**Background**

Our toy range needs a mini ducted quadcopter for beginners who fly indoors. They hit walls and furniture and drop on to hard floors, so each rotor needs a guard around its side. The drone comes with our existing 2.4 GHz hand-held remote and a USB charger. We are a toy moulder with hand assembly and will build 60,000 a year.

**Goals**

- Hold its own height and level, so that a child only has to steer.
- Fly for 0.11 hours (6.6 minutes) on a charge, at 3.7 V and a mean of 7.8 W.
- Still climb on a half-empty battery: total lift at least 1.3 times the weight.
- Let the user swap the battery by hand, without tools. A thumb may push it home with 20 N.
- Answer the remote at 30 m.
- Cut the power within 0.5 s when a rotor jams.
- Survive a 1 m fall on to a hard floor, on its feet or its back, without lasting bends.

**Constraints**

- No more than 90 x 90 mm in plan and 40 mm tall over everything, and no more than 30 g ready to fly.
- The charger takes a keyed two-pole plug of 2.0 mm pitch.
- The range's clip-on covers must also fit. They hang on four level pegs, 1.2 mm across and 2 mm long, with centres 20.1 mm above the ground. The pegs' roots lie 24.1 mm ahead of the drone's centre, 25.5 mm behind it and 20 mm to each side.
- Range colours: black and glossy red, with see-through smoke blades.
- Our moulds open in one straight line, without slides. We cannot mould polycarbonate thinner than 1 mm.

---

## What flight and the floor ask for

The flight energy is 7.8 W × 0.11 h = 0.86 Wh, or 232 mAh at 3.7 V. I take a 250 mAh lithium polymer pouch, 17 × 8 mm and 27 mm long with its protection board. Cell and plug weigh 6.9 g.

I aim for 24 g in all, so each rotor lifts 6 g in hover. A 1 m fall brings 0.024 × 9.81 × 1 = 0.24 J.

## Four rings and a battery inside 90 mm

The shafts stand on a 44 mm square. Each ring is 35.6 mm across its lip, which leaves 8.4 mm between neighbours for the board, bridges and screws. The plan size is 44 + 35.6 = 79.6 mm.

| Choice | Taken | Alternative | Why it loses |
|---|---|---|---|
| Rings | 35.6 mm, apart | 45 mm, touching, at the 90 mm limit | Blades of 20.3 mm radius would cut ideal hover power by 23%. But no gap is left between the rings for the cover's screws, and the motor connectors' outer corners would lie 1.9 mm inside the rings |
| Battery | Between the motors, under the board | Above the board | The cover would come off for every swap |
| | | Below the motors | Cell, play, floor and landing travel need 13.1 mm where there is 3.6: 41.5 mm tall |
| Drive | Brushed coreless, direct | Brushless | Six switches a motor, 24 in all, against four |
| | | Geared | Adds a gear pair and a second shaft at each rotor, though the direct motor already has the hover torque |
| Guards | One piece with the frame | Four clip-on guards | Four more pieces to fit, with joints that take every knock |

## Torque, lift and the gap at the blade tips

All four axes are alike. Diagonal rotors turn the same way and neighbours the opposite way, so their drag torques cancel.

The motor is 6 × 15 mm and gives 0.67 mN·m an ampere:

- Hover, about 0.5 A: 0.34 mN·m, against a rating of 0.5.
- Full throttle, about 0.8 A: 0.54 mN·m, just over the rating, so for bursts only.
- Stalled, 1.7 A: 1.1 mN·m.

There is no reducer. Full thrust of 0.1 N goes through a 1.5 mm thrust washer to the rear bush, at about 0.08 MPa. It lifts the motor socket by some 0.06 mm.

The blades' tip corners run at 15.6 mm radius in a bore of 16.5 mm or more, which leaves at least 0.8 mm. The blades stay below the lip's top. They are 0.75 mm thick, which rules out polycarbonate here, so they are clarified polypropylene. Three flats in the hub press 0.05 mm deep on the 0.8 mm shaft.

## A frame that springs before it bends

Three spokes, 1.2 mm thick, carry each motor socket, and a stirrup under the motor is the foot. I estimate 0.55 mm of give a newton at each foot. After 2.5 mm, at 4.5 N a foot, two skids under the battery cradle touch down.

Up to there the feet absorb 4 × ½ × 4.5 N × 2.5 mm = 22 mJ, the energy of a drop of about 10 cm. The skids must take the rest of a 1 m fall. Spoke stress at skid contact is estimated at 25 MPa. ABS, some 1.6 times as stiff, would see about 40 MPa at the same travel, close to its yield. So the frame is polypropylene, which also suits its sprung catches.

Ribs grip each motor 0.1 mm a side, and a barb on a sprung finger reaches 0.3 mm over its front rim. Both ramps of the barb lean 35°, so a worn motor can be pushed out from below.

## A battery cradle without a slide

The cell needs support below and a bar above, yet the mould opens only up and down. I stagger them along the drone. The floor hoops run from −7.5 to −4.8 mm and from 1 to 6.5 mm, and the bar spans −3.8 to 0. Steel reaches each one straight from above or below. Faces where steel shuts on steel lean 3.5°.

The bay leaves 0.8 mm of play in width and height for a swollen pouch. The cell slides in from the tail against two stops. A tongue rises 2 mm behind it and holds it with an estimated 7 N, about 100 times the cell's weight. A finger between the stops pushes it out.

A 20 N thumb puts 10 N on each stop, 2 mm from its root. Spread over the whole section of about 6.9 × 1.1 mm that is 14 MPa, and twice that if one stop takes it all. The cell bears only on the stops' lower part, so the peak there is higher.

## Current, leads and the aerial

Four motors stalled on a full cell draw 7.7 A with the electronics. That is under the 8 A fuse and the 9 A battery connector. The controller reads each motor's current and shuts all four switches after 0.3 s of jam.

Each motor's two 0.6 mm leads rise beside the socket, pass a hook under the inner spoke, run under the ring and come up through a notch in the board to a plug. The battery's pigtail leaves the board at the tail and hangs in a slack loop between the rear rings and below them, where fingers reach it. A quarter wave at 2.4 GHz is 31 mm, so about 30 mm of wire lies under the canopy as the aerial.

## What each piece is made of

At 60,000 drones and 240,000 propellers a year, each moulded piece earns a steel mould.

| Piece | Material | Process | What that asks of the shape |
|---|---|---|---|
| Frame | PP, black | Injection moulding | Nothing hidden from above and below; draft on most upright faces |
| Canopy | ABS, red | Injection moulding, polished mould | 1 mm wall, 3° on the skirt |
| Propellers, two of each hand | PP, clarified, smoke | Injection moulding | Hub cored from below; mould parts along the blade edges |
| Flight board | FR4, 0.8 mm, four layers | Etched, placed, reflowed | Star outline between the rings |
| Barometer foam | Open-cell foam | Die cut | Flat pad |
| Motors, cell, connectors, 1.4 × 6 screws | – | Bought | – |

Pegs for the clip-on covers stand on blocks at the four bridges.

## Assembly and repair

1. Thread each motor's plug and leads through its socket, then press the motor in from above.
2. Set the board on its posts and nose pin, dress the leads and press in the plugs. Run each channel to check its corner and sense.
3. Stick the foam in the canopy, set the canopy on and drive two screws, which clamp the board too.
4. Support each motor from below and press its propeller down to the stop ring on the shaft.
5. Slide in the battery and connect it.

Propellers pull off for replacement. Motors and board come out once the canopy is off.

## Check against the brief

| Target | Verdict |
|---|---|
| 90 × 90 × 40 mm | Met: 79.6 × 79.6 × 32 |
| 30 g | Met: 24 g |
| 3.7 V, 7.8 W | To be tested; 2.1 A estimated |
| 0.11 h | To be tested: 0.25 Ah / 2.1 A = 0.119 h to empty, a thin reserve |
| Lift 1.3 × weight, half empty | To be tested: estimated 4 × 9 = 36 g, 1.5 times |
| Side guards | Met: 0.8 mm at the tips |
| Height and level hold; 30 m reach | To be tested |
| Power cut in 0.5 s | To be tested; set to 0.3 s |
| Battery swap without tools | Met; the 7 N push to free it is an estimate, to be tested |
| 20 N thumb | Not met yet off centre: 28 MPa on one stop, with a higher peak, reaches polypropylene's yield of some 30 MPa. The stops must be made thicker, then tested |
| 1 m fall | Not met yet on the feet: a flat landing is estimated to just reach the spokes' yield, and a tilted one passes it. On the back: to be tested |
| Charger plug, cover pegs, colours | Met: keyed, two poles at 2.0 mm; pegs 1.2 × 2 mm, centres 20.1 mm up, roots 24.1 mm ahead, 25.5 mm behind and 20 mm to each side; black, glossy red and smoke |
| Straight moulds, polycarbonate limit | Met: steel reaches every face from above or below; no piece is polycarbonate |

Besides the stops, there is one weak spot I don't accept: a side blow acts on a foot 18 mm below the spokes, and above about 2.5 N it can bend them, while stopping a 1 m fall within 5 mm takes 0.24 J / 5 mm = 48 N on average. Before the frame is released, its feet and spokes must be changed so that 1 m drops on to the feet, flat or tilted, leave no lasting bend. The model doesn't have this change yet: it still shows the feet and spokes described above.

Trade-offs I accept:
- A motor plug fits its neighbour's socket. It does no harm there but answers the wrong channel, hence the check in step 2.
- There is no power switch. Pulling the battery connector isolates everything.

design.py (build123d, millimetres) builds the pieces and their assembly, and ends with product, the parts list, where each made piece names the folder of its shop programs. Its other words: bodies: what moves as one, the first standing still; joins: how the copies of a body hold; joints: a tree, each at 0 in the pose drawn; cables: drawn only; order: each copy with the way it comes from, and how far; show: about six seconds of the product at work; yearly: how many are made in a year; spec: the ratings, loads, sizes and flows of such a product; drives: what moves each axis; balances: it walks, flies, swims or balances.

FILE: design.py
"""A toy quadcopter with four guard rings and brushed motors. It stands on its feet, with its nose to -y.
The hand-held remote is a controller in a housing of its own, and is left out."""
from functools import cache
from math import acos, atan2, cos, hypot, radians, sin, tan

from build123d import *


# Rotors
ARM = 22  # each shaft from both middle planes: a square of 44, 62 on the diagonal
ROTORS = {"front right": (-1, -1), "front left": (1, -1), "rear left": (1, 1), "rear right": (-1, 1)}

# Draft of the mouldings, of the frame's bridges, sockets and posts, of its low faces, and of faces along which steel shuts on steel
DRAFT, WEB_DRAFT, SHORT_DRAFT, SHUT_OFF = 0.9, 1.2, 3, 3.5

# Frame: guard rings
RING_BOTTOM, RING_TOP = 16.5, 24
RING_R, RING_WALL = 16.4, 0.8
FLARE_Z = 21.6  # where the inlet begins to open
LIP_R, LIP_WIDTH, LIP_LAND, LIP_ROUND = 17.8, 0.7, 0.4, 0.5

# Frame: spokes. They spring on landing: each foot gives 0.55 mm a newton, and at 4.5 N (25 MPa) the cradle's skids meet the ground
SPOKE_TURN = 246  # the lead spoke of the rear left ring, from +x
SPOKE_Z, SPOKE_T, SPOKE_W = 17.5, 1.2, 2
GUSSET = 1.8  # under each spoke at the socket, and along it at the ring
LEAD_SPOKE_W = 2.9
EYE_W, EYE_END, EYE_TAPER = 4.4, 8.2, 0.9  # the wider part round the window for the leads
WINDOW_W, WINDOW_END = 2.2, 7.6
HOOK_AT, HOOK_W, HOOK_Z, HOOK_T, HOOK_MOUTH = 6.2, 1.2, 16.5, 0.85, 0.5  # under the window, for the leads

# Coreless motor 6 x 15
MOTOR_D, MOTOR_L, MOTOR_Z = 6, 15, 18.6  # MOTOR_Z: its front face
MOTOR_OHMS = 2.2  # 1.7 A stalled at 3.7 V
SHAFT_D, SHAFT_OUT = 0.8, 5  # beyond the can's nose
STOP_RING_D, STOP_RING_T, END_PLAY = 1.8, 0.45, 0.05  # on the shaft, over the front bush: the propeller stops on it
CAN_WALL, NOSE_D, NOSE_H = 0.3, 2.2, 0.8
BUSH_D, BUSH_L, BUSH_PLAY = 1.6, 1.4, 0.04  # sintered bronze
MAGNET_D, MAGNET_L, MAGNET_TOP = 4.2, 9, -1
CUP_D, CUP_WALL, CUP_FLOOR = 5.1, 0.3, 0.8  # self-supporting copper winding
CUP_Z = MAGNET_TOP - MAGNET_L - CUP_WALL  # the inside of its floor
THRUST_D, THRUST_T = 1.5, 0.2  # steel washer on the shaft, on the cup's floor: it carries the lift to the rear bush and keeps the cup off the magnet
COMMUTATOR_D, COMMUTATOR_L = 1.3, 1.6
CAP_L, CAP_FLOOR, BRUSH_T = 3.2, 1.2, 0.2
LEAD_D, LEAD_PITCH, LEAD_BEND = 0.6, 0.8, 2.1

# Frame: motor sockets and feet
GRIP_D, LAND_L, GRIP_L = 5.8, 1.2, 2.9  # the 6 mm can is gripped without draft by a land on each leg and by round ribs
GRIP_R, GRIPS, GRIP_DRAFT = 0.5, 4, 0.7  # above that the ribs are drafted
SOCKET_BORE = 6.02  # where the draft begins
SOCKET_R, SOCKET_TOP, SOCKET_BOTTOM = 4.1, 18.8, 11.8
SLIT_W = 1.2  # behind the leads; it lets the socket spring
FINGER_W, FINGER_T, FINGER_ROOT, FINGER_SLIT, FINGER_R = 1.4, 0.9, 14.3, 0.6, 3.05  # a sprung finger between two slits, opposite the leads
BARB, BARB_Z, BARB_LAND, BARB_RAMP = 0.3, 18.9, 0.1, 35  # on the finger, over the can's front rim; both ramps lean so far from the axis
BARB_RISE = (FINGER_R - MOTOR_D / 2 + BARB) / tan(radians(BARB_RAMP))
BARB_TOP = BARB_Z + BARB_LAND + BARB_RISE
FOOT_W, FOOT_T, FOOT_ROUND = 2.2, 1.2, 2
LEDGE = 0.5  # the can's rim stands on it
LEAD_IN = 0.3

# Flight board
BOARD_Z, BOARD_T = 22.4, 0.8
BOARD_TOP = BOARD_Z + BOARD_T
BOARD_GAP, BOARD_WING_R, BOARD_END_R = 0.5, 2.4, 2.4  # from the lips; radii of the ears
BOARD_HOLE, BOARD_PIN_HOLE = 1.8, 1.6  # round the screws and the frame's pin
NOTCH_X, NOTCH_Y, NOTCH_W = 13.1, 1.9, 2  # in its edge, where a motor's leads come up

# Frame: bridges, posts and pegs
BRIDGE_T, BRIDGE_BOTTOM = 0.9, 18.5
NOSE_BRIDGE_Y, SIDE_BRIDGE_X = 22.2, 19
TAIL_BRIDGE_Y = 23.6  # behind the cell's catch
DECK_Y = 19.4  # the nose bridge has a flat top that reaches back to here
SCREW_X = 17.7
POST_D, POST_BOTTOM, PILOT_D = 3, 17.6, 1.1  # for a 1.4 thread-forming screw
BLOCK_W, BLOCK_BOTTOM, END_BLOCK_L, SIDE_BLOCK_L = 3.4, 19.4, 1.9, 1
PEG_D, PEG_Z, PEG_L = 1.2, 20.1, 2
PIN_D, PIN_Y, PIN_TOP = 1.2, 20.4, 24.6  # at the nose only, so that board and canopy go on one way round
LIGHT_Y, LIGHT_W, LIGHT_Z = 23.55, 2.8, 21.3  # the lights look out under the canopy's tips, over the end blocks and through a notch in the tail bridge

# Battery and its cradle
POUCH_L, CELL_HEAD = 25, 2  # an 801725 pouch; its tabs and protection board under tape
CELL_W, CELL_L, CELL_T, CELL_ROUND, HEAD_INSET = 17, POUCH_L + CELL_HEAD, 8, 1.6, 0.1
BAY_PLAY = 0.8  # for a pouch that is 0.5 wide or has swollen by a tenth; thrust keeps it down on the hoops
CELL_FRONT, CELL_Z = -10.5, RING_BOTTOM - BAY_PLAY - CELL_T
BAY_W, CRADLE_WALL, CRADLE_FLOOR, BEAM_TOP = CELL_W + BAY_PLAY, 1, 1.8, 19.4
CRADLE_Z = CELL_Z - CRADLE_FLOOR
FRONT_HOOP, REAR_HOOP = (-7.5, -4.8), (1, 6.5)  # from and to, along y; the rear one is broad, since the catch twists it
SKID_Z, SKID_W, SKID_T = 2.5, 8, 1.1  # a rib under each hoop takes a hard landing before the spokes yield
MOUTH_Y, MOUTH_ANGLE, BEAM_END = 4, 30, 11  # the rear hoop's legs and the beams flare, and lead the cell in
BAR_Y, BAR_W, BAR_FLAT, BAR_RISE, BAR_LAND = -1.9, 3.8, 1, 1.1, 0.5  # keeps the cell off the board; its underside is ramped
STOP_GAP, STOP_T, STOP_Z, STOP_CORNER = 11, 1.2, 12.5, 0.5  # a finger pushes the cell out between the two stops
CATCH_ROOT_W, CATCH_TIP_W, CATCH_H, CATCH_LAND = 11, 4.4, 2, 0.2  # a sprung tongue that rises behind the cell and leans on its edge
CATCH_IN, CATCH_OUT, CATCH_DIP = 37, 55, 0.9  # its ramps; the way in begins so far under the floor. At 3 N/mm it takes about 7 N each way

# Canopy
CANOPY_Z, CANOPY_TOP, CANOPY_WALL = 23.6, 32, 1
CANOPY_GAP, SKIRT_DRAFT = 0.25, 3  # the gap from the lips
WING_X, WING_R, END_Y, END_R = 17.2, 3.7, 22.4, 3.4  # round tips of the star
FLANK_SLOPE, SHOULDER_R, BLEND_R = 55, 1.2, 2
STRIP_STEP, STRIP_EDGE = 0.25, 0.3  # the strip stands proud of the facets beside it, with a bevelled edge
SPINE = [  # y, half width of the strip, its height, half width at the shoulder, its height
    (-23, 0.9, 28.6, 2.1, 28.2),
    (-18.4, 1.2, 29.7, 3.0, 28.9),
    (-13.8, 1.4, 30.6, 4.0, 29.5),
    (-9.2, 1.7, 31.4, 5.4, 30.0),
    (-4.6, 1.9, 31.9, 6.8, 30.3),
    (0, 1.9, CANOPY_TOP, 7.5, 30.4),
    (4.6, 1.9, 31.7, 6.8, 30.2),
    (9.2, 1.7, 31.0, 5.4, 29.7),
    (13.8, 1.4, 30.1, 4.0, 29.0),
    (18.4, 1.2, 29.0, 3.0, 28.2),
    (23, 0.9, 27.7, 2.1, 27.3),
]
WING = [(2, 30.5, 25), (7, 29.6, 19), (12, 28.1, 12), (17, 26.7, 10), (22, 25.7, 10)]  # x, height of the crown, its radius
WELL_D, WELL_FLOOR, WELL_WALL = 3, 24.1, 0.8
SCREW_D, SCREW_L, SCREW_HOLE = 1.4, 6, 1.8
TIP_D, TIP_L = 0.3, 1.1
HEAD_D, HEAD_H, CROSS_W, CROSS_T = 2.7, 1.15, 1.5, 0.35
SLEEVE_D, SLEEVE_BORE, SLEEVE_L = 3.2, 1.6, 4.8  # over the frame's pin, cored up to the wall
STUD_D = 1.4  # holds the board's tail down; turned about, the canopy stands on the pin with it
COLLAR_D, COLLAR_BORE = 5, 3.2  # presses the foam down all round the barometer

PROP_Z = MOTOR_Z + NOSE_H + END_PLAY + STOP_RING_T
HUB_R, HUB_H, HUB_WALL, HUB_ROUND = 2.8, 4.5, 0.75, 0.5
BOSS_R = 1.3  # pushed down on the shaft's stop ring, which leaves the shaft's end flush
HUB_GRIP, HUB_BORE = 0.7, 0.9  # three flats press 0.05 deep on the 0.8 shaft, and give into the wider bore between them
BLADES, BLADE_T, CAMBER = 4, 0.75, 0.25
AEROFOIL = [(0, 0.3), (0.06, 0.8), (0.15, 0.97), (0.4, 1), (0.8, 0.95), (0.92, 0.7), (1, 0.3)]  # share of the chord from the leading edge, and of the thickness
BLADE = [  # radius; leading edge ahead and up; trailing edge behind and up
    (2, 1.1, 3.5, 1.4, 0.4),
    (4.7, 2.0, 3.7, 2.1, 0.4),
    (7.4, 2.5, 3.7, 2.3, 0.5),
    (10.1, 2.7, 3.5, 2.3, 0.7),
    (12.8, 2.5, 3.2, 2.2, 1.0),
    (15.5, 2.0, 2.9, 2.0, 1.3),
]

# Motor connectors, JST ACH, on top of the board: the plug is pressed in from above, and its leads leave toward the wing
ACH_W, ACH_L, ACH_H, ACH_PITCH, ACH_WALL, ACH_FLOOR = 4.2, 4.3, 1.4, 1.2, 0.55, 0.2
ACH_BLADE, ACH_TIGHT = (0.15, 1.2, 0.8), 0.04
MOTOR_SOCKET_X, MOTOR_SOCKET_Y = 9, 3.2
MOTOR_SOCKETS = {name: Location((sx * MOTOR_SOCKET_X, sy * MOTOR_SOCKET_Y, BOARD_TOP), (0, 0, 90 * sx)) for name, (sx, sy) in ROTORS.items()}

# Battery connector, BT2.0 with round 1 mm pins. The plug is set in the cell's head and faces the tail; the socket hangs on a pigtail from the board,
# in the open under the rear rings, where two fingers take it by its sides
BT_W, BT_T, BT_PITCH, BT_PIN, BT_WALL, BT_KEY = 5.2, 3, 2, 1, 0.45, 1.2
BT_SOCKET_L, BT_INSIDE, BT_BODY = 7, 4.2, 4
CELL_SOCKET = Plane((0, CELL_FRONT + CELL_L + BT_BODY, CELL_Z + CELL_T / 2), x_dir=(0, 0, 1), z_dir=(0, 1, 0)).location  # its mouth
PIGTAIL_D, PIGTAIL_BEND, PIGTAIL_SLACK = 1, 3.4, 2.5  # AWG 26
PIGTAIL_Y, PIGTAIL_PITCH, PIGTAIL_HOLE = 17.7, 2.4, 1

# Open-cell foam over the barometer, and the aerial
FOAM_W, FOAM_T, FOAM_R, FOAM_SQUEEZE, BAROMETER_AT = 5.6, 3, 1, 1, (0, -11.5)
AERIAL_D, AERIAL_AT, AERIAL_RUN, AERIAL_BEND, AERIAL_TURN = 0.6, (0, 15.2), 24, 4, 8

BASE = (Align.CENTER, Align.CENTER, Align.MIN)
HANG = (Align.CENTER, Align.CENTER, Align.MAX)
FROM_AXIS = (Align.MIN, Align.CENTER)


def lean(height, angle=DRAFT):
    return height * tan(radians(angle))


def on_axis(quadrant, z=0):
    return (quadrant[0] * ARM, quadrant[1] * ARM, z)


def star(gap, wing_x, wing_r, end_r, z=0):
    """Four hollow sides that follow the rings at a gap, and run out on tangents into four round tips."""
    centre, hollow = Vector(ARM, ARM), LIP_R + gap

    def tangent(tip, r, side):
        reach = centre - tip
        angle = atan2(reach.Y, reach.X) + side * acos((hollow + r) / reach.length)
        way = Vector(cos(angle), sin(angle))
        return tip + way * r, centre - way * hollow

    a, b = tangent(Vector(wing_x, 0), wing_r, -1)
    d, c = tangent(Vector(0, END_Y), end_r, 1)
    with BuildSketch(Plane.XY.offset(z)) as outline:
        with BuildLine():
            for sx, sy in ROTORS.values():
                p, q, r, s = [(sx * v.X, sy * v.Y) for v in (a, b, c, d)]
                Line(p, q)
                RadiusArc(q, r, sx * sy * hollow)
                Line(r, s)
            for side in (1, -1):
                ThreePointArc((side * a.X, a.Y), (side * (wing_x + wing_r), 0), (side * a.X, -a.Y))
                ThreePointArc((d.X, side * d.Y), (0, side * (END_Y + end_r)), (-d.X, side * d.Y))
        make_face()
    return outline.sketch


# ---------------------------------------------------------------- frame


def ring_section(filled=False):
    """A guard ring with its flared inlet. Filled: with the room under the lip, for the lugs in which bridges end."""
    inner, outer = RING_R + lean(FLARE_Z - SPOKE_Z), RING_R + RING_WALL + lean(FLARE_Z - SPOKE_Z)
    foot = RING_R + RING_WALL - lean(SPOKE_Z - RING_BOTTOM)
    with BuildSketch(Plane.XZ) as section:
        with BuildLine():
            Polyline((inner, FLARE_Z), (RING_R, SPOKE_Z), (RING_R, RING_BOTTOM), (foot, RING_BOTTOM))
            TangentArc((inner, FLARE_Z), (LIP_R - LIP_WIDTH, RING_TOP), tangent=(lean(1), 1))
            Polyline((LIP_R - LIP_WIDTH, RING_TOP), (LIP_R, RING_TOP), (LIP_R, RING_TOP - LIP_LAND))
            if filled:
                Polyline((foot, RING_BOTTOM), (LIP_R + lean(RING_TOP - RING_BOTTOM, WEB_DRAFT), RING_BOTTOM), (LIP_R, RING_TOP - LIP_LAND))
            else:
                Line((foot, RING_BOTTOM), (outer, FLARE_Z))
                TangentArc((outer, FLARE_Z), (LIP_R, RING_TOP - LIP_LAND), tangent=(lean(1), 1))
        make_face()
        fillet(section.vertices().group_by(Axis.Y)[-1].sort_by(Axis.X)[0], LIP_ROUND)
    return section.sketch


def socket_room():
    """The can's seat with its lead-in, ribs and ledge, and the room for the leads under it."""
    grip, bore, ledge = GRIP_D / 2, SOCKET_BORE / 2, MOTOR_Z - MOTOR_L
    mouth = bore + lean(SOCKET_TOP - ledge - LAND_L - LEAD_IN, WEB_DRAFT)
    with BuildPart() as room:
        with BuildSketch(Plane.XZ) as section:
            Polygon((0, FOOT_T), (MOTOR_D / 2 - LEDGE - lean(ledge), FOOT_T), (MOTOR_D / 2 - LEDGE, ledge), (grip, ledge), (grip, ledge + LAND_L),
                    (bore, ledge + LAND_L + LEAD_IN), (mouth, SOCKET_TOP - LEAD_IN), (mouth + LEAD_IN / 2, SOCKET_TOP), (0, SOCKET_TOP), align=None)
            fillet(section.vertices().group_by(Axis.Y)[0].sort_by(Axis.X)[-1], FOOT_ROUND - FOOT_T)
        revolve()
        with Locations((0, 0, SOCKET_BOTTOM + GRIP_L)), PolarLocations(grip + GRIP_R, GRIPS, 45):
            Cylinder(GRIP_R, GRIP_L, align=HANG, mode=Mode.SUBTRACT)
            Cone(GRIP_R, GRIP_R - lean(GRIP_L, GRIP_DRAFT), GRIP_L, align=BASE, mode=Mode.SUBTRACT)
            with Locations((0, 0, GRIP_L)):
                Cone(GRIP_R - lean(GRIP_L, GRIP_DRAFT), GRIP_R / 4, 2 * LEAD_IN, align=BASE, mode=Mode.SUBTRACT)
    return room.part


def socket_openings():
    """What is open beside the stirrup's legs, and the slit under the lead spoke."""
    with BuildPart() as openings:
        with BuildSketch(Plane.XZ):
            Polygon((FOOT_W / 2, 0), (SOCKET_R + 1, 0), (SOCKET_R + 1, SOCKET_BOTTOM), (FOOT_W / 2 + lean(SOCKET_BOTTOM, SHUT_OFF), SOCKET_BOTTOM), align=None)
            mirror(about=Plane.YZ)
        extrude(amount=SOCKET_R + 1, both=True)
        with BuildSketch(Plane.XY.offset(SPOKE_Z)), Locations((MOTOR_D / 2, 0)):
            Rectangle(SOCKET_R - MOTOR_D / 2 + LEDGE, SLIT_W, align=FROM_AXIS)
        extrude(amount=SOCKET_BOTTOM - SPOKE_Z, taper=-SHUT_OFF)
    return openings.part


def finger_strip():
    """The strip of the socket's wall whose upper part is the finger."""
    height = BARB_TOP - SOCKET_BOTTOM
    with BuildPart() as strip:
        with BuildSketch(Plane.YZ.offset(-MOTOR_D / 4)), Locations((0, SOCKET_BOTTOM)):
            Trapezoid(FINGER_W + 2 * lean(height, SHUT_OFF), height, 90 - SHUT_OFF, align=(Align.CENTER, Align.MIN))
        extrude(amount=-SOCKET_R)
    return strip.part


def finger_slits():
    half = FINGER_W / 2 + lean(BARB_TOP - FINGER_ROOT, SHUT_OFF) + FINGER_SLIT
    with BuildPart() as slits:
        with BuildSketch(Plane.XY.offset(FINGER_ROOT)), Locations((-MOTOR_D / 2, 0)):
            Rectangle(SOCKET_R - 1, 2 * half)
        extrude(amount=BARB_TOP - FINGER_ROOT, taper=-WEB_DRAFT)
        add(finger_strip(), mode=Mode.SUBTRACT)
    return slits.part


def finger():
    """With its barb, which is ramped on both sides so that a motor can be pushed out again."""
    tip, root, back = MOTOR_D / 2 - BARB, BARB_Z - BARB_RISE, FINGER_R + FINGER_T
    with BuildPart() as strip:
        with BuildSketch(Plane.XZ):
            Polygon((FINGER_R + lean(root - SOCKET_BOTTOM, WEB_DRAFT), SOCKET_BOTTOM), (back - lean(SPOKE_Z - SOCKET_BOTTOM, WEB_DRAFT), SOCKET_BOTTOM), (back, SPOKE_Z),
                    (back - lean(BARB_TOP - SPOKE_Z, SHORT_DRAFT), BARB_TOP), (FINGER_R, BARB_TOP), (tip, BARB_Z + BARB_LAND), (tip, BARB_Z), (FINGER_R, root), align=None)
        revolve()
        add(finger_strip(), mode=Mode.INTERSECT)
    return strip.part


def gusset(width, root):
    """Under a spoke along +x. It leaves the socket at root."""
    with BuildPart() as rib:
        with BuildSketch(Plane.XY.offset(SPOKE_Z)):
            Rectangle(root + GUSSET, width, align=FROM_AXIS)
        extrude(amount=-GUSSET, taper=SHORT_DRAFT)
        split(bisect_by=Plane((root, 0, SPOKE_Z - GUSSET), z_dir=(-1, 0, 1)))
    return rib.part


def duct():
    """One ring with its spokes, motor socket and foot. The lead spoke points to +x."""
    reach, top = RING_R + RING_WALL / 2, SPOKE_Z + SPOKE_T
    with BuildPart() as unit:
        with BuildSketch(Plane.XZ) as section:
            Polygon((0, 0), (SOCKET_R - lean(SPOKE_Z, WEB_DRAFT), 0), (SOCKET_R, SPOKE_Z), (SOCKET_R - lean(SOCKET_TOP - SPOKE_Z, SHORT_DRAFT), SOCKET_TOP),
                    (0, SOCKET_TOP), align=None)
            fillet(section.vertices().group_by(Axis.Y)[0].sort_by(Axis.X)[-1], FOOT_ROUND)
        revolve()
        revolve(ring_section())
        for angle in (120, 240):
            with BuildSketch(Plane.XZ.rotated((0, 0, angle))):
                Polygon((0, SPOKE_Z), (RING_R - GUSSET, SPOKE_Z), (RING_R - 0.2, RING_BOTTOM), (reach, RING_BOTTOM), (reach, top), (0, top), align=None)
            extrude(amount=SPOKE_W / 2, both=True)
        with PolarLocations(0, 2, 120, 240):
            add(gusset(SPOKE_W, SOCKET_R))
        with BuildSketch(Plane.XY.offset(SPOKE_Z)):
            Polygon((0, 0), (reach, 0), (reach, LEAD_SPOKE_W / 2), (EYE_END + EYE_TAPER, LEAD_SPOKE_W / 2), (EYE_END, EYE_W / 2), (0, EYE_W / 2), align=None)
            mirror(about=Plane.XZ)
            with Locations((SOCKET_R + 0.1, 0)):
                Rectangle(WINDOW_END - SOCKET_R - 0.1, WINDOW_W, align=FROM_AXIS, mode=Mode.SUBTRACT)
        extrude(amount=SPOKE_T)
        with GridLocations(1, (EYE_W + WINDOW_W) / 2, 1, 2):  # on each side of the window
            add(gusset((EYE_W - WINDOW_W) / 2, SOCKET_R - LEAD_IN))
        add([socket_room(), socket_openings(), finger_slits(), finger_strip()], mode=Mode.SUBTRACT)
        add(finger())
        with BuildSketch(Plane.YZ.offset(HOOK_AT)):  # the hook, whose mouth is narrower than a lead
            tip, crest = WINDOW_W / 2 - 0.1, SPOKE_Z - HOOK_MOUTH
            Polygon((-EYE_W / 2, SPOKE_Z), (-EYE_W / 2, HOOK_Z - HOOK_T), (tip, HOOK_Z - HOOK_T), (tip, crest), (LEAD_PITCH, crest),
                    (LEAD_PITCH - 0.1, HOOK_Z), (-WINDOW_W / 2, HOOK_Z), (-WINDOW_W / 2, SPOKE_Z), align=None)
        extrude(amount=HOOK_W)
    return unit.part


def at_each_rotor(shape):
    """A shape of the rear left ring, mirrored to all four."""
    with BuildPart() as four:
        with Locations(Location(on_axis((1, 1)), (0, 0, SPOKE_TURN))):
            add(shape)
        mirror(about=Plane.YZ)
        mirror(about=Plane.XZ)
    return four.part


def bay_side(wall, z):
    """From nose to tail along the bay's left side, or so far outside it: straight, then flared."""
    x = BAY_W / 2 + wall + lean(z - CELL_Z)
    return [(x, -BEAM_END), (x, MOUTH_Y), (x + lean(BEAM_END - MOUTH_Y, MOUTH_ANGLE), BEAM_END)]


def trough(wall, floor, top=BEAM_TOP):
    """The cradle as a solid: its inside, or with a wall its outside."""
    with BuildPart() as solid:
        for z in (floor, top):
            with BuildSketch(Plane.XY.offset(z)):
                Polygon(*bay_side(wall, z), *[(-x, y) for x, y in reversed(bay_side(wall, z))], align=None)
        loft(ruled=True)
        fillet(solid.edges().group_by(Axis.Z)[0].filter_by(Axis.X, reverse=True), LEAD_IN + wall / 2)
    return solid.part


def hoop_slices(top):
    """What the two hoops take up along y. They widen upward."""
    grow = lean(top - CRADLE_Z, SHUT_OFF)
    with BuildPart() as slices:
        with BuildSketch(Plane.YZ):
            for start, end in (FRONT_HOOP, REAR_HOOP):
                Polygon((start, CRADLE_Z), (end, CRADLE_Z), (end + grow, top), (start - grow, top), align=None)
        extrude(amount=BAY_W, both=True)
    return slices.part


def beam_plan():
    with BuildSketch(Plane.XY.offset(BEAM_TOP)) as plan:
        Polygon(*bay_side(CRADLE_WALL, BEAM_TOP), *reversed(bay_side(0, BEAM_TOP)), align=None)
        mirror(about=Plane.YZ)
    return plan.sketch


def stop_plan():
    """Each beam turns inward in front of the cell."""
    inner, outer, front = BAY_W / 2 + lean(BEAM_TOP - CELL_Z), BAY_W / 2 + CRADLE_WALL + lean(BEAM_TOP - CELL_Z), CELL_FRONT - STOP_T
    with BuildSketch(Plane.XY.offset(BEAM_TOP)) as plan:
        Polygon((STOP_GAP / 2, CELL_FRONT), (STOP_GAP / 2, front), (inner - STOP_CORNER, front), (outer, CELL_FRONT + STOP_CORNER / 2), (outer, FRONT_HOOP[0]),
                (inner, FRONT_HOOP[0]), (inner, CELL_FRONT + STOP_CORNER), (inner - STOP_CORNER, CELL_FRONT), align=None)
        mirror(about=Plane.YZ)
    return plan.sketch


def catch_side():
    """The tongue seen from the side. Its steep ramp touches the round edge of the cell's head."""
    edge, top = CELL_ROUND / 2, CELL_Z + CATCH_H
    foot = CELL_FRONT + CELL_L - edge + lean(edge, CATCH_OUT / 2) - lean(HEAD_INSET, 90 - CATCH_OUT)
    crest = foot + lean(CATCH_H, 90 - CATCH_OUT)
    end = crest + CATCH_LAND + lean(CATCH_H + CATCH_DIP, 90 - CATCH_IN)
    return [(MOUTH_Y, CRADLE_Z), (end, CRADLE_Z), (end, CELL_Z - CATCH_DIP), (crest + CATCH_LAND, top), (crest, top), (foot, CELL_Z), (MOUTH_Y, CELL_Z)]


def catch_plan():
    end = max(y for y, _ in catch_side())
    with BuildSketch(Plane.XY.offset(CRADLE_Z)) as plan:
        Polygon((0, MOUTH_Y), (CATCH_ROOT_W / 2, MOUTH_Y), (CATCH_ROOT_W / 2, REAR_HOOP[1] + 1), (CATCH_TIP_W / 2, end), (0, end), align=None)
        mirror(about=Plane.YZ)
    return plan.sketch


def cell_catch():
    with BuildPart() as catch:
        with BuildSketch(Plane.YZ):
            Polygon(*catch_side(), align=None)
        extrude(amount=CATCH_ROOT_W, both=True)
        extrude(catch_plan(), amount=CRADLE_FLOOR + CATCH_H, dir=(0, 0, 1), taper=WEB_DRAFT, mode=Mode.INTERSECT)
    return catch.part


def skid():
    with BuildPart() as rib:
        with BuildSketch(Plane.XZ) as side:
            Polygon((-BAY_W / 2, CRADLE_Z), (-SKID_W / 2, SKID_Z), (SKID_W / 2, SKID_Z), (BAY_W / 2, CRADLE_Z), align=None)
            fillet(side.vertices().group_by(Axis.Y)[0], FOOT_ROUND)
        extrude(amount=SKID_T, both=True)
        with BuildSketch(Plane.XY.offset(CRADLE_Z)):
            Rectangle(BAY_W, SKID_T)
        extrude(amount=SKID_Z - CRADLE_Z, taper=WEB_DRAFT, mode=Mode.INTERSECT)
    return rib.part


def cradle():
    """Two beams with the stops, two hoops with their skids, the catch and the bar."""
    with BuildPart() as keep:
        add(hoop_slices(RING_BOTTOM))
        with Locations((0, 0, RING_BOTTOM)):
            Box(2 * BAY_W, 2 * ARM, BEAM_TOP - RING_BOTTOM, align=BASE)
    with BuildPart() as bay:
        add(trough(CRADLE_WALL, CRADLE_Z))
        add(trough(0, CELL_Z), mode=Mode.SUBTRACT)
        add(keep.part, mode=Mode.INTERSECT)
        extrude(stop_plan(), amount=BEAM_TOP - STOP_Z, dir=(0, 0, -1), taper=DRAFT)
        add(cell_catch())
        with Locations([(0, sum(hoop) / 2) for hoop in (FRONT_HOOP, REAR_HOOP)]):
            add(skid())
        with BuildSketch(Plane.YZ), Locations((BAR_Y, RING_BOTTOM)):
            side = [(BAR_FLAT / 2, 0), (BAR_W / 2, BAR_RISE), (BAR_W / 2, BAR_RISE + BAR_LAND)]
            Polygon(*side, *[(-y, z) for y, z in reversed(side)], align=None)
        extrude(amount=(BAY_W + CRADLE_WALL) / 2, both=True)
    return bay.part


def bridge_plan():
    """The walls that join the rings across nose and tail, and under the wings."""
    t = BRIDGE_T + 2 * lean(BOARD_Z - BRIDGE_BOTTOM, WEB_DRAFT)
    with BuildSketch(Plane.XY.offset(BOARD_Z)) as plan:
        with Locations((0, -NOSE_BRIDGE_Y), (0, TAIL_BRIDGE_Y)):
            Rectangle(ARM, t)
        with GridLocations(2 * SIDE_BRIDGE_X, 1, 2, 1):
            Rectangle(t, ARM)
    return plan.sketch


def deck_plan():
    with BuildSketch(Plane.XY.offset(BOARD_Z)) as plan, Locations((0, -DECK_Y)):
        Rectangle(ARM, NOSE_BRIDGE_Y - DECK_Y, align=(Align.CENTER, Align.MAX))
    return plan.sketch


def over_webs(top):
    """Bridges, deck, beams and stops, carried on upward."""
    with BuildPart() as walls:
        for plan, z in ((bridge_plan() + deck_plan(), BOARD_Z), (beam_plan() + stop_plan(), BEAM_TOP)):
            extrude(plan, amount=top - z, dir=(0, 0, 1), taper=-SHUT_OFF)
    return walls.part


def blocks():
    """For each block with a peg: its turn from +x, where it begins, its length and its top."""
    return [(0, SIDE_BRIDGE_X, SIDE_BLOCK_L, BOARD_Z), (90, TAIL_BRIDGE_Y, END_BLOCK_L, LIGHT_Z),
            (180, SIDE_BRIDGE_X, SIDE_BLOCK_L, BOARD_Z), (270, NOSE_BRIDGE_Y, END_BLOCK_L, LIGHT_Z)]


def ring_bores(bottom):
    with BuildPart() as bores:
        with Locations([on_axis(q, bottom) for q in ROTORS.values()]):
            Cylinder(RING_R + RING_WALL / 2, FLARE_Z - bottom, align=BASE)
        with Locations([on_axis(q, FLARE_Z) for q in ROTORS.values()]):
            Cone(RING_R + RING_WALL / 2, LIP_R - LIP_WIDTH / 2, RING_TOP - FLARE_Z, align=BASE)
    return bores.part


@cache
def make_frame():
    with BuildPart() as lugs:  # bridges and beams run up to the lips, so that the mould draws straight
        revolve(ring_section(filled=True))
    with BuildPart() as peg:
        with Locations((0, 0, PEG_L)):
            Cylinder(PEG_D / 2, PEG_L + 0.5, align=HANG)
        fillet(peg.edges().group_by(Axis.Z)[-1], PEG_D / 3)
    with BuildPart() as frame:
        add(cradle())
        # rings and what joins them
        extrude(bridge_plan(), amount=BOARD_Z - BRIDGE_BOTTOM, dir=(0, 0, -1), taper=WEB_DRAFT)
        extrude(deck_plan(), amount=BRIDGE_T, dir=(0, 0, -1))
        add(ring_bores(RING_BOTTOM), mode=Mode.SUBTRACT)
        add(at_each_rotor(duct()))
        add(at_each_rotor(lugs.part) & over_webs(RING_TOP))
        with Locations((0, TAIL_BRIDGE_Y, LIGHT_Z)):
            Box(LIGHT_W, 2 * BRIDGE_T, BOARD_Z - LIGHT_Z, align=BASE, mode=Mode.SUBTRACT)
        # blocks with pegs, which this canopy doesn't use
        for turn, start, length, top in blocks():
            with BuildSketch(Plane.XY.offset(top)), PolarLocations(start, 1, turn):
                Rectangle(length, BLOCK_W, align=FROM_AXIS)
            extrude(amount=BLOCK_BOTTOM - top, taper=WEB_DRAFT)
            with PolarLocations(start + length, 1, turn), Locations(Location((0, 0, PEG_Z), (0, 90, 0))):
                add(peg.part)
        # screw posts and the locating pin for board and canopy
        with Locations((SCREW_X, 0, BOARD_Z), (-SCREW_X, 0, BOARD_Z)):
            depth = BOARD_Z - POST_BOTTOM
            Cone(POST_D / 2, POST_D / 2 + lean(depth, WEB_DRAFT), depth, align=HANG)
            Cone(PILOT_D / 2 - lean(depth / 2), PILOT_D / 2 + lean(depth / 2), depth, align=HANG, mode=Mode.SUBTRACT)
            Cone(PILOT_D / 2, PILOT_D / 2 + LEAD_IN, LEAD_IN, align=HANG, mode=Mode.SUBTRACT)
        with Locations((0, -PIN_Y, BOARD_Z)):
            Cylinder(PIN_D / 2, PIN_TOP - BOARD_Z, align=BASE)
        chamfer(frame.edges().group_by(Axis.Z)[-1], LEAD_IN)
    return frame.part


# ---------------------------------------------------------------- canopy


def spine_section(row, wall):
    """Raised flat strip, two gentle facets, round shoulders and steep flanks."""
    y, strip, top, half, shoulder = row
    floor, sink = CANOPY_Z - 2, 1.06 * wall
    half, shoulder = half - 0.55 * wall, shoulder - sink + 0.55 * wall * (top - shoulder) / (half - strip)
    foot = half + (shoulder - floor) / tan(radians(FLANK_SLOPE))
    side = [(foot, floor), (half, shoulder), (strip + STRIP_EDGE, top - sink - STRIP_STEP), (strip, top - sink)]
    if wall:
        side[2:] = [(strip, top - sink - STRIP_STEP / 2)]
    with BuildSketch(Plane.XZ.offset(-y)) as section:
        Polygon(*side, *[(-x, z) for x, z in reversed(side)], align=None)
        fillet(section.vertices().group_by(Axis.Y)[1], SHOULDER_R - wall / 2)
    return section.sketch


def wing_section(row, wall):
    x, crown, radius = row
    floor, r = CANOPY_Z - 2, radius - 1.05 * wall
    half = r * sin(acos((floor - crown + radius) / r))
    with BuildSketch(Plane.YZ.offset(x)) as section:
        with BuildLine():
            arch = ThreePointArc((-half, floor), (0, crown - radius + r), (half, floor))
            Line(arch @ 1, arch @ 0)
        make_face()
    return section.sketch


@cache
def canopy_form(wall=0):
    """The canopy as a solid; with a wall, the room inside it."""
    with BuildPart() as spine:
        loft([spine_section(row, wall) for row in SPINE])
        for row, side in ((SPINE[0], -1), (SPINE[-1], 1)):  # the section swings round nose and tail
            half = spine_section(row, wall).face().split(Plane.YZ)
            revolve(half, Axis((0, row[0], 0), (0, 0, side)), 180)
    with BuildPart() as wing:
        loft([wing_section(row, wall) for row in WING])
    with BuildPart() as form:
        add(spine.part)
        add(wing.part)
        add(wing.part.mirror(Plane.YZ))
        if not wall:  # the wings blend into the spine
            arches = form.edges().filter_by(lambda e: max((e @ 0).Z, (e @ 1).Z) < CANOPY_Z < (e @ 0.5).Z)
            fillet(arches.filter_by(lambda e: abs((e @ 0.5).X) < WING_X and abs((e @ 0.5).Y) < WING_R), BLEND_R)
        insets = ((CANOPY_Z, wall), (CANOPY_TOP + 1, wall + lean(CANOPY_TOP + 1 - CANOPY_Z, SKIRT_DRAFT)))
        loft([star(CANOPY_GAP + inset, WING_X, WING_R - inset, END_R - inset, z) for z, inset in insets], ruled=True, mode=Mode.INTERSECT)
    return form.part


@cache
def make_canopy():
    height = CANOPY_TOP - CANOPY_Z
    with BuildPart() as collar:
        with Locations((*BAROMETER_AT, BOARD_TOP + FOAM_T - FOAM_SQUEEZE)):
            Cone(COLLAR_D / 2, COLLAR_D / 2 + lean(height), height, align=BASE)
            Cone(COLLAR_BORE / 2, COLLAR_BORE / 2 - lean(height), height, align=BASE, mode=Mode.SUBTRACT)
    with BuildPart() as inside:
        add(canopy_form(CANOPY_WALL))
        with Locations((SCREW_X, 0, CANOPY_Z), (-SCREW_X, 0, CANOPY_Z)):  # the wells join the wing tips fully
            Cone(WING_R, WING_R + lean(height), height, align=BASE, mode=Mode.SUBTRACT)
        for y, d in ((-PIN_Y, SLEEVE_D), (PIN_Y, STUD_D)):  # the sleeve over the frame's pin, and the stud
            with Locations((0, y, CANOPY_Z)):
                Cone(d / 2, d / 2 + lean(height), height, align=BASE, mode=Mode.SUBTRACT)
        add(collar.part, mode=Mode.SUBTRACT)
    with BuildPart() as canopy:
        add(canopy_form())
        add(inside.part, mode=Mode.SUBTRACT)
        with Locations((SCREW_X, 0, BOARD_TOP), (-SCREW_X, 0, BOARD_TOP)):  # pads that clamp the board
            Cylinder(WELL_D / 2 + WELL_WALL, CANOPY_Z - BOARD_TOP, align=BASE)
            Cylinder(SCREW_HOLE / 2, height, align=BASE, mode=Mode.SUBTRACT)
        with Locations((SCREW_X, 0, WELL_FLOOR), (-SCREW_X, 0, WELL_FLOOR)):
            Cone(WELL_D / 2, WELL_D / 2 + lean(height), height, align=BASE, mode=Mode.SUBTRACT)
        with Locations((0, PIN_Y, BOARD_TOP)):
            Cylinder(STUD_D / 2, CANOPY_Z - BOARD_TOP, align=BASE)
        with Locations((0, -PIN_Y, BOARD_TOP)):
            Cylinder(SLEEVE_D / 2, CANOPY_Z - BOARD_TOP, align=BASE)
            Cone(SLEEVE_BORE / 2, SLEEVE_BORE / 2 - lean(SLEEVE_L, WEB_DRAFT), SLEEVE_L, align=BASE, mode=Mode.SUBTRACT)
    return canopy.part


# ---------------------------------------------------------------- propellers


def blade_line(row, side=0):
    """Points from the leading to the trailing edge: on the camber line, or on the upper or lower face."""
    _, ahead, high, behind, low = row
    steep = hypot(ahead + behind, high - low) / (ahead + behind)
    return [(ahead - s * (ahead + behind), high - s * (high - low) + steep * (4 * CAMBER * s * (1 - s) + side * share * BLADE_T / 2)) for s, share in AEROFOIL]


def blade_section(row):
    """A cambered aerofoil that thins to a narrow land at each edge."""
    with BuildSketch(Plane.YZ.offset(row[0])) as section:
        with BuildLine():
            upper, lower = Spline(blade_line(row, 1)), Spline(blade_line(row, -1))
            Line(upper @ 0, lower @ 0)
            Line(upper @ 1, lower @ 1)
        make_face()
    return section.sketch


@cache
def make_propeller_ccw():
    with BuildPart() as blade:
        loft([blade_section(row) for row in BLADE])
    with BuildPart() as propeller:
        Cylinder(HUB_R, HUB_H, align=BASE)
        fillet(propeller.edges().group_by(Axis.Z)[-1], HUB_ROUND)
        with PolarLocations(0, BLADES):
            add(blade.part)
        with BuildSketch(Plane.XZ) as core:  # cored from below round the boss, which has a lead-in for the shaft
            roof, bore = HUB_H - 1, HUB_BORE / 2
            Polygon((HUB_R - HUB_WALL + lean(roof), 0), (HUB_R - HUB_WALL, roof), (BOSS_R, roof), (BOSS_R - lean(roof), 0), align=None)
            Polygon((0, 0), (bore + 0.1, 0), (HUB_GRIP / 2 - 0.05, LEAD_IN), (0, LEAD_IN), align=None)
            fillet(core.vertices().group_by(Axis.Y)[-1], HUB_WALL / 3)
        revolve(mode=Mode.SUBTRACT)
        with BuildSketch():
            Circle(HUB_BORE / 2)
            RegularPolygon(HUB_GRIP / 2, 3, major_radius=False, mode=Mode.INTERSECT)
        extrude(amount=HUB_H, mode=Mode.SUBTRACT)
    return propeller.part


def make_propeller_cw():
    with BuildPart() as propeller:
        add(make_propeller_ccw())
        mirror(about=Plane.XZ, mode=Mode.REPLACE)
    return propeller.part


# ---------------------------------------------------------------- motor, bought whole; its front face lies on z = 0


def make_motor_can():
    """The drawn can, with the tube that carries magnet and bushes."""
    with BuildPart() as can:
        Cylinder(MOTOR_D / 2, MOTOR_L, align=HANG)
        fillet(can.edges().group_by(Axis.Z)[-1], CAN_WALL)
        chamfer(can.edges().group_by(Axis.Z)[0], CAN_WALL / 3)
        with Locations((0, 0, -CAN_WALL)):
            Cylinder(MOTOR_D / 2 - CAN_WALL, MOTOR_L, align=HANG, mode=Mode.SUBTRACT)
        with Locations((0, 0, NOSE_H)):
            Cylinder(NOSE_D / 2, NOSE_H - MAGNET_TOP + MAGNET_L, align=HANG)
            Hole(BUSH_D / 2)
    return can.part


def make_motor_magnet():
    with BuildPart() as magnet:
        with Locations((0, 0, MAGNET_TOP)):
            Cylinder(MAGNET_D / 2, MAGNET_L, align=HANG)
            Hole(NOSE_D / 2)
    return magnet.part


def make_motor_bush():
    with BuildPart() as bush:
        Cylinder(BUSH_D / 2, BUSH_L, align=BASE)
        Hole((SHAFT_D + BUSH_PLAY) / 2)
    return bush.part


def make_motor_cap():
    """The rear cap with its two brushes."""
    with BuildPart() as cap:
        with Locations((0, 0, -MOTOR_L)):
            Cylinder(MOTOR_D / 2 - CAN_WALL, CAP_L, align=BASE)
        with Locations((0, 0, CAP_FLOOR - MOTOR_L)):
            Cylinder(MAGNET_D / 2, CAP_L, align=BASE, mode=Mode.SUBTRACT)
            with GridLocations(1, COMMUTATOR_D + BRUSH_T, 1, 2):
                Box(MAGNET_D, BRUSH_T, CAP_L - CAP_FLOOR, align=BASE)
    return cap.part


def make_motor_winding():
    """The copper cup on its commutator."""
    with BuildPart() as winding:
        with Locations((0, 0, MAGNET_TOP)):
            Cylinder(CUP_D / 2, MAGNET_TOP - CUP_Z + CUP_FLOOR, align=HANG)
            Cylinder(CUP_D / 2 - CUP_WALL, MAGNET_TOP - CUP_Z, align=HANG, mode=Mode.SUBTRACT)
        with Locations((0, 0, CUP_Z - CUP_FLOOR)):
            Cylinder(COMMUTATOR_D / 2, COMMUTATOR_L, align=HANG)
        Hole(SHAFT_D / 2)
    return winding.part


def make_motor_shaft():
    """With its stop ring over the front bush and its thrust washer under the rear one."""
    with BuildPart() as shaft:
        with Locations((0, 0, NOSE_H + SHAFT_OUT)):
            Cylinder(SHAFT_D / 2, NOSE_H + SHAFT_OUT + MOTOR_L - CAP_FLOOR - BUSH_PLAY, align=HANG)
        chamfer(shaft.edges().filter_by(GeomType.CIRCLE), 0.1)
        with Locations((0, 0, NOSE_H + END_PLAY)):
            Cylinder(STOP_RING_D / 2, STOP_RING_T, align=BASE)
        with Locations((0, 0, CUP_Z)):
            Cylinder(THRUST_D / 2, THRUST_T, align=BASE)
    return shaft.part


# ---------------------------------------------------------------- board, connectors, battery, screws


def board_outline():
    """The star with its four notches."""
    with BuildSketch() as outline:
        add(star(BOARD_GAP, SCREW_X, BOARD_WING_R, BOARD_END_R))
        with Locations([(sx * NOTCH_X, sy * (NOTCH_Y + ARM / 4)) for sx, sy in ROTORS.values()]):
            SlotOverall(ARM / 2, NOTCH_W, rotation=90, mode=Mode.SUBTRACT)
    return outline.sketch


def make_flight_board():
    with BuildPart() as board:
        extrude(board_outline(), amount=BOARD_T, dir=(0, 0, 1))
        with GridLocations(2 * SCREW_X, 1, 2, 1):
            Hole(BOARD_HOLE / 2)
        with Locations((0, -PIN_Y)):
            Hole(BOARD_PIN_HOLE / 2)
        with Locations((0, PIGTAIL_Y)), GridLocations(PIGTAIL_PITCH, 1, 2, 1):
            Hole(PIGTAIL_HOLE / 2)
    return board.part


def make_motor_socket():
    """Open on top and toward -y, so that the plug fits one way only. Two blades stand in it."""
    with BuildPart() as header:
        Box(ACH_W, ACH_L, ACH_H, align=BASE)
        with Locations((0, -ACH_WALL, ACH_FLOOR)):
            Box(ACH_W - 2 * ACH_WALL, ACH_L, ACH_H, align=BASE, mode=Mode.SUBTRACT)
        with Locations((0, ACH_L / 8, ACH_FLOOR)), GridLocations(ACH_PITCH, 1, 2, 1):
            Box(*ACH_BLADE, align=BASE)
    return header.part


def make_motor_plug():
    """As it sits in its socket."""
    with BuildPart() as housing:
        with Locations((0, -ACH_WALL / 2, ACH_FLOOR)):
            Box(ACH_W - 2 * ACH_WALL + ACH_TIGHT, ACH_L - ACH_WALL, ACH_H - ACH_FLOOR, align=BASE)
        chamfer(housing.edges().group_by(Axis.Z)[0], ACH_FLOOR)
        with Locations((0, ACH_L / 8, ACH_FLOOR)), GridLocations(ACH_PITCH, 1, 2, 1):
            Box(*ACH_BLADE, align=BASE, mode=Mode.SUBTRACT)
    return housing.part


def make_battery_socket():
    """It stands on its mouth, and has a slot for the plug's key."""
    with BuildPart() as housing:
        Box(BT_T, BT_W, BT_SOCKET_L, align=BASE)
        Box(BT_T - 2 * BT_WALL, BT_W - 2 * BT_WALL, BT_INSIDE, align=BASE, mode=Mode.SUBTRACT)
        Box(BT_T, BT_KEY, BT_INSIDE, align=(Align.MAX, Align.CENTER, Align.MIN), mode=Mode.SUBTRACT)
        with Locations((0, 0, BT_INSIDE)), GridLocations(1, BT_PITCH, 1, 2):
            Cylinder(BT_PIN / 2, BT_INSIDE - 0.8, align=HANG)
    return housing.part


def make_battery_plug():
    """As it sits in its socket."""
    with BuildPart() as housing:
        Box(BT_T - 2 * BT_WALL, BT_W - 2 * BT_WALL, BT_INSIDE, align=BASE)
        chamfer(housing.edges().group_by(Axis.Z)[-1], 0.2)
        Box(BT_T / 2, BT_KEY - 0.1, BT_INSIDE - 0.4, align=(Align.MAX, Align.CENTER, Align.MIN))
        Box(BT_T, BT_W, BT_BODY, align=HANG)
        with GridLocations(1, BT_PITCH, 1, 2):
            Cylinder(BT_PIN / 2, BT_INSIDE, align=BASE, mode=Mode.SUBTRACT)
    return housing.part


def make_battery():
    """The foil pouch, whose front end lies on y = 0, and its head: tabs and protection board under tape."""
    along = (Align.CENTER, Align.MIN, Align.CENTER)
    with BuildPart() as head:
        with Locations((0, POUCH_L, CELL_T / 2)):
            Box(CELL_W - 2 * HEAD_INSET, CELL_HEAD, CELL_T - 2 * HEAD_INSET, align=along)
        fillet(head.edges().filter_by(Axis.Y), CELL_ROUND)
        fillet(head.faces().sort_by(Axis.Y)[-1].edges(), CELL_ROUND / 2)
    with BuildPart() as battery:
        with Locations((0, 0, CELL_T / 2)):
            Box(CELL_W, POUCH_L, CELL_T, align=along)
        fillet(battery.edges().filter_by(Axis.Y), CELL_ROUND)
        fillet(battery.faces().sort_by(Axis.Y)[0].edges(), CELL_ROUND / 2)
        add(head.part)
    return battery.part


def make_barometer_foam():
    with BuildPart() as pad:
        Box(FOAM_W, FOAM_W, FOAM_T, align=BASE)
        fillet(pad.edges().filter_by(Axis.Z), FOAM_R)
    return pad.part


def make_canopy_screw():
    with BuildPart() as screw:
        Cylinder(HEAD_D / 2, HEAD_H, align=BASE)
        fillet(screw.edges().group_by(Axis.Z)[-1], HEAD_H / 2)
        Cylinder(SCREW_D / 2, SCREW_L - TIP_L, align=HANG)
        with Locations((0, 0, -SCREW_L)):
            Cone(TIP_D / 2, SCREW_D / 2, TIP_L, align=BASE)
        with Locations((0, 0, HEAD_H)), PolarLocations(0, 2, angular_range=180):
            Box(CROSS_W, CROSS_T, 0.6 * HEAD_H, align=HANG, mode=Mode.SUBTRACT)
    return screw.part


# ---------------------------------------------------------------- leads


def motor_lead(name, side):
    """From the rear cap round the stirrup, up the socket, through the hook, under the lead spoke and the ring, up through the board's notch and into the plug.
    The first pole is plus: an anticlockwise motor has its red lead there, a clockwise one its blue."""
    sx, sy = ROTORS[name]
    out, up, inward = Vector(sx * cos(radians(SPOKE_TURN)), sy * sin(radians(SPOKE_TURN))), Vector(0, 0, 1), Vector(-sx, 0, 0)
    across = Vector(-sx * sin(radians(SPOKE_TURN)), sy * cos(radians(SPOKE_TURN)))
    origin = Vector(on_axis((sx, sy))) + across * side * LEAD_PITCH / 2
    rise, cap, under, low = SOCKET_R + LEAD_D, MOTOR_Z - MOTOR_L, SPOKE_Z - LEAD_D + 0.1, RING_BOTTOM - LEAD_D + 0.1
    way = [(rise - 2 * LEAD_BEND, cap, -up), (rise - LEAD_BEND, cap - LEAD_BEND, out), (rise, cap, up), (rise, under - LEAD_BEND, up),
           (rise + LEAD_BEND, under, out), (EYE_END + 4, under, out), (RING_R, low, out), (LIP_R, low, out)]
    points = [(origin + out * r + up * z, heading) for r, z, heading in way]
    end = (MOTOR_SOCKETS[name] * Location((-side * sx * sy * ACH_PITCH / 2, -ACH_L / 2, (ACH_H + ACH_FLOOR) / 2))).position
    parted = origin + across * side * (ACH_PITCH - LEAD_PITCH) / 2 + out * (LIP_R + LEAD_BEND) + up * (low + LEAD_BEND)
    points += [(parted, up), (end - (inward + up) * LEAD_BEND, up), (end, inward)]
    return cable(LEAD_D, "red pvc" if side > 0 else "#1f8fd0 pvc", points)


def pigtail(side):
    """From the board down between the rear rings, under the tail bridge and in a slack loop to the socket."""
    x, y, z = (CELL_SOCKET * Location((0, side * BT_PITCH / 2, BT_SOCKET_L))).position
    pad, r, loop, under = side * PIGTAIL_PITCH / 2, PIGTAIL_BEND, y + PIGTAIL_SLACK, BRIDGE_BOTTOM - PIGTAIL_D + 0.4
    points = [((pad, PIGTAIL_Y, BOARD_Z), (0, 0, -1)), ((pad, PIGTAIL_Y + BOARD_Z - under, under), (0, 1, 0)), ((pad, TAIL_BRIDGE_Y + BRIDGE_T, under), (0, 1, 0)),
              ((x, loop, z + 2 * r), (0, 1, 0)), ((x, loop + r, z + r), (0, 0, -1)), ((x, loop, z), (0, -1, 0)), ((x, y, z), (0, -1, 0))]
    return cable(PIGTAIL_D, "red pvc" if side > 0 else "black pvc", points)


def aerial():
    """A quarter wave at 2.4 GHz, of solid wire, under the canopy's spine and past the collar."""
    root, up, way = Vector(*AERIAL_AT, BOARD_TOP), Vector(0, 0, 1), Vector(0, -1, 0).rotate(Axis.Z, AERIAL_TURN)
    knee = root + (up + way) * AERIAL_BEND
    return cable(AERIAL_D, "black pvc", [(root, up), (knee, way), (knee + way * AERIAL_RUN, way)])


def cable(d, finish, points):
    return {"d": d, "finish": finish, "through": [["airframe", list(Vector(at)), list(Vector(heading).normalized())] for at, heading in points]}

if __name__ == "__main__":
    ccw, cw, screw, motor_socket, motor_plug = make_propeller_ccw(), make_propeller_cw(), make_canopy_screw(), make_motor_socket(), make_motor_plug()
    can, magnet, bush, cap, winding, shaft = make_motor_can(), make_motor_magnet(), make_motor_bush(), make_motor_cap(), make_motor_winding(), make_motor_shaft()
    motors = [Location(on_axis(q, MOTOR_Z)) for q in ROTORS.values()]
    assembly = Compound(children=[
        Location() * make_frame(),  # Frame-1
        Location() * make_canopy(),  # Canopy-1
        *[Location((side * SCREW_X, 0, WELL_FLOOR)) * screw for side in (1, -1)],  # Canopy screw
        *[Location(on_axis(q, PROP_Z)) * ccw for q in ROTORS.values() if q[0] == q[1]],  # Propeller CCW
        *[Location(on_axis(q, PROP_Z)) * cw for q in ROTORS.values() if q[0] != q[1]],  # Propeller CW
        *[place * can for place in motors],  # Motor can
        *[place * magnet for place in motors],  # Motor magnet
        *[place * Location((0, 0, z)) * bush for place in motors for z in (NOSE_H - BUSH_L, MAGNET_TOP - MAGNET_L)],  # Motor bush
        *[place * cap for place in motors],  # Motor cap
        *[place * winding for place in motors],  # Motor winding
        *[place * shaft for place in motors],  # Motor shaft
        Location((0, 0, BOARD_Z)) * make_flight_board(),  # Flight board-1
        Location((*BAROMETER_AT, BOARD_TOP)) * make_barometer_foam(),  # Barometer foam-1
        *[place * motor_socket for place in MOTOR_SOCKETS.values()],  # Motor socket
        *[place * motor_plug for place in MOTOR_SOCKETS.values()],  # Motor plug
        CELL_SOCKET * make_battery_socket(),  # Battery socket-1
        CELL_SOCKET * make_battery_plug(),  # Battery plug-1
        Location((0, CELL_FRONT, CELL_Z)) * make_battery(),  # Battery-1
    ])

# Its brushes are set neutral, so it runs either way; the clockwise pair comes with the leads the other way round in the plug
MOTOR = "0615 coreless brushed motor, reversible, 3.7 V, 0.8 A, 50000 rpm, shaft 0.8 x 5 with stop ring and thrust washer"
# The cell's own board cuts it off on a short, overcharge, deep discharge or heat, so its plug needs two poles only
CELL = "lithium polymer pouch cell 801725, 3.7 V, 250 mAh, 25C (50C for 10 s), with protection board, thermistor and BT2.0 plug"
NUMBERED = list(enumerate(ROTORS, 1))
PROPELLERS = dict(zip(ROTORS, ("Propeller CCW-1", "Propeller CW-1", "Propeller CCW-2", "Propeller CW-2")))
UP, DOWN = [0, 0, 1], [0, 0, -1]


def spin(*turns):
    """Each rotor so many turns on in its own sense."""
    return {f"{name} rotor": 360 * n * sx * sy for (name, (sx, sy)), n in zip(ROTORS.items(), turns)}


product = {
    "name": "Mini ducted quadcopter",
    "yearly": 60000,
    "pieces": {
        "Frame": {"folder": "frame", "material": "PP", "finish": "black plastic"},
        "Canopy": {"folder": "canopy", "material": "ABS", "finish": "#f01a1c plastic"},
        "Propeller CCW": {"folder": "propeller_ccw", "material": "PP", "finish": "#2a2b2d clear plastic"},
        "Propeller CW": {"folder": "propeller_cw", "material": "PP", "finish": "#2a2b2d clear plastic"},
        "Flight board": {"folder": "flight_board", "material": "FR4", "finish": "green"},
        "Barometer foam": {"folder": "barometer_foam", "material": "foam", "finish": "black foam"},
        "Canopy screw": {"bought": "TAPPING 1.4x6", "finish": "blackened steel"},
        # Can, magnet, bushes, cap, winding and shaft are one motor, bought whole
        "Motor can": {"bought": MOTOR, "material": "steel, nickel plated", "finish": "nickel", "grams": 0.75},
        "Motor magnet": {"bought": MOTOR, "material": "neodymium magnet", "finish": "nickel", "grams": 0.65},
        "Motor bush": {"bought": MOTOR, "material": "sintered bronze", "finish": "bronze", "grams": 0.015},
        "Motor cap": {"bought": MOTOR, "material": "nylon with metal brushes", "finish": "black plastic", "grams": 0.17},  # with the leads
        "Motor winding": {"bought": MOTOR, "material": "copper", "finish": "copper", "grams": 0.32},
        "Motor shaft": {"bought": MOTOR, "material": "stainless steel", "finish": "steel", "grams": 0.08},
        "Motor socket": {"bought": "JST ACH header BM02B-ACHSS, 2 poles, 2 A", "material": "brass contacts in nylon", "finish": "ivory plastic", "grams": 0.03},
        "Motor plug": {"bought": "JST ACH plug ACHR-02V-S, 2 poles, 2 A", "material": "brass contacts in nylon", "finish": "white plastic", "grams": 0.02},
        "Battery socket": {"bought": "BT2.0 battery connector socket, 2 poles, 9 A", "material": "brass contacts in nylon", "finish": "ivory plastic", "grams": 0.25},  # with the pigtail
        # The cell is bought with its plug
        "Battery plug": {"bought": CELL, "material": "brass contacts in nylon", "finish": "white plastic", "grams": 0.1},
        "Battery": {"bought": CELL, "material": "foil pouch, lithium polymer", "finish": "silver foil", "grams": 6.8},
    },
    "bodies": {"airframe": ["Frame-1"], **{f"{name} propeller": [PROPELLERS[name], f"Motor shaft-{n}", f"Motor winding-{n}"] for n, name in NUMBERED}},
    "joins": [
        *[[f"Motor can-{n}", "Frame-1", how] for n, _ in NUMBERED for how in ("press", "snap")],
        *[[PROPELLERS[name], f"Motor shaft-{n}", "press"] for n, name in NUMBERED],
        *[[f"Motor socket-{n}", "Flight board-1", "solder"] for n, _ in NUMBERED],
        *[[f"Motor plug-{n}", f"Motor socket-{n}", "press"] for n, _ in NUMBERED],  # sprung contacts and a friction lock, undone by hand
        ["Battery plug-1", "Battery socket-1", "press"],  # sprung contacts, undone by hand for each charge
        ["Barometer foam-1", "Canopy-1", "glue"],  # self-adhesive on top only, so that the barometer's port stays open
        ["Battery-1", "Frame-1", "snap"],
    ],
    "joints": [{"name": f"{name} rotor", "type": "hinge", "on": "airframe", "moves": f"{name} propeller", "at": on_axis(q, MOTOR_Z), "axis": UP} for name, q in ROTORS.items()],
    # Direct drive at 0.67 mN m an ampere; 50,000 rpm free, 1.7 A stalled. With these blades a rotor lifts 6 g at about 20,000 rpm and 0.5 A.
    # At full throttle, with the cell's sag, it lifts 10.5 g on a full cell (26,000 rpm, 0.8 A) and 9 g on a half-empty one: 1.7 and 1.45 times the weight in all
    "drives": [{"joint": f"{name} rotor", "by": [f"Motor can-{n}", f"Motor shaft-{n}"], "rated": 0.0005, "peak": 0.0011, "speed": 300000, "brake": False} for n, name in NUMBERED],
    "balances": True,
    # VBAT: the cell, 3.7 V, 2.1 A in flight, 3.3 A at full throttle and 7.7 A at most, with four stalled motors on a full cell (it gives 6 A, and 12 for 10 s),
    # by the 9 A connector and the red and black pigtail to J5 and the 8 A fuse F1. It feeds the motors, regulator U5 and the blue nose light D5.
    # +2V8: from U5, 2.8 V, 300 mA at most; 40 mA drawn by controller U1, inertial sensor U2, barometer U3, radio U4 and the red tail light D6.
    # Motors front right, front left, rear left, rear right: the 5 A low-side switches Q1 to Q4 with diodes D1 to D4, by a red and a blue lead to the 2 A sockets J1 to J4;
    # a stalled motor draws 1.9 A at most. All four sockets have plus on pole 1 and the switch on pole 2, so a motor keeps its sense in any of them.
    # Sensors: U2 and U3 on the board's I2C bus; the 30 milliohm shunts R12 to R15 on U1's analogue inputs. Radio: on SPI, with the black aerial on J6. No brakes or encoders.
    # Stop: the controller shuts Q1 to Q4 on a jam (a motor draws its stall current in every pulse for 0.3 s), a tumble, a lost link or a low cell;
    # resistors hold their gates low; pulling the battery socket isolates all.
    "cables": [*[motor_lead(name, side) for name in ROTORS for side in (1, -1)], pigtail(1), pigtail(-1), aerial()],
    "order": [
        {"put": ["Frame-1"]},
        # each motor's leads and plug drop through the bore and out beside the stirrup first; they are dressed by hand.
        # Motors with red in pole 1 go front right and rear left, those with blue in pole 1 on the other diagonal
        *[{"put": [f"Motor can-{n}", f"Motor magnet-{n}", f"Motor bush-{2 * n - 1}", f"Motor bush-{2 * n}", f"Motor cap-{n}", f"Motor winding-{n}", f"Motor shaft-{n}"],
           "from": UP, "travel": 25} for n, _ in NUMBERED],
        {"group": "electronics", "steps": [
            {"put": ["Flight board-1"]},
            {"put": [f"Motor socket-{n}" for n, _ in NUMBERED], "from": UP, "travel": 8},
        ]},
        {"put": ["@electronics"], "from": UP, "travel": 15},
        {"put": [f"Motor plug-{n}" for n, _ in NUMBERED], "from": UP, "travel": 10},
        {"group": "cover", "steps": [{"put": ["Canopy-1"]}, {"put": ["Barometer foam-1"], "from": DOWN, "travel": 8}]},
        {"put": ["@cover"], "from": UP, "travel": 12},
        {"put": ["Canopy screw-1", "Canopy screw-2"], "from": UP, "travel": 14},
        {"put": list(PROPELLERS.values()), "from": UP, "travel": 14},
        {"put": ["Battery-1", "Battery plug-1"], "from": [0, 1, 0], "travel": 50},
        {"put": ["Battery socket-1"], "from": [0, 1, 0], "travel": 10},
    ],
    "show": [
        {"light": True, "seconds": 0.5},
        {"move": spin(1, 1, 1, 1), "seconds": 1.2},  # spin up
        {"move": spin(5, 5, 5, 5), "seconds": 1.5, "steady": True},  # climb
        {"move": spin(7, 7, 9, 9), "seconds": 1.2, "steady": True},  # fly forward: the rear pair runs faster
        {"move": spin(11, 9, 13, 11), "seconds": 1.2, "steady": True},  # turn: one diagonal runs faster
        {"move": spin(13, 11, 15, 13), "seconds": 1},  # land
    ],
    "spec": {
        "size": [80, 80, 33], "grams": 24,
        "volts": 3.7, "watts": 7.8, "run_hours": 0.11,
        "loads": [
            *[{"on": propeller, "newtons": 0.1, "way": UP} for propeller in PROPELLERS.values()],  # full thrust
            {"on": "Battery-1", "newtons": 20, "way": [0, -1, 0]},  # a thumb pushes the cell home
        ],
    },
}
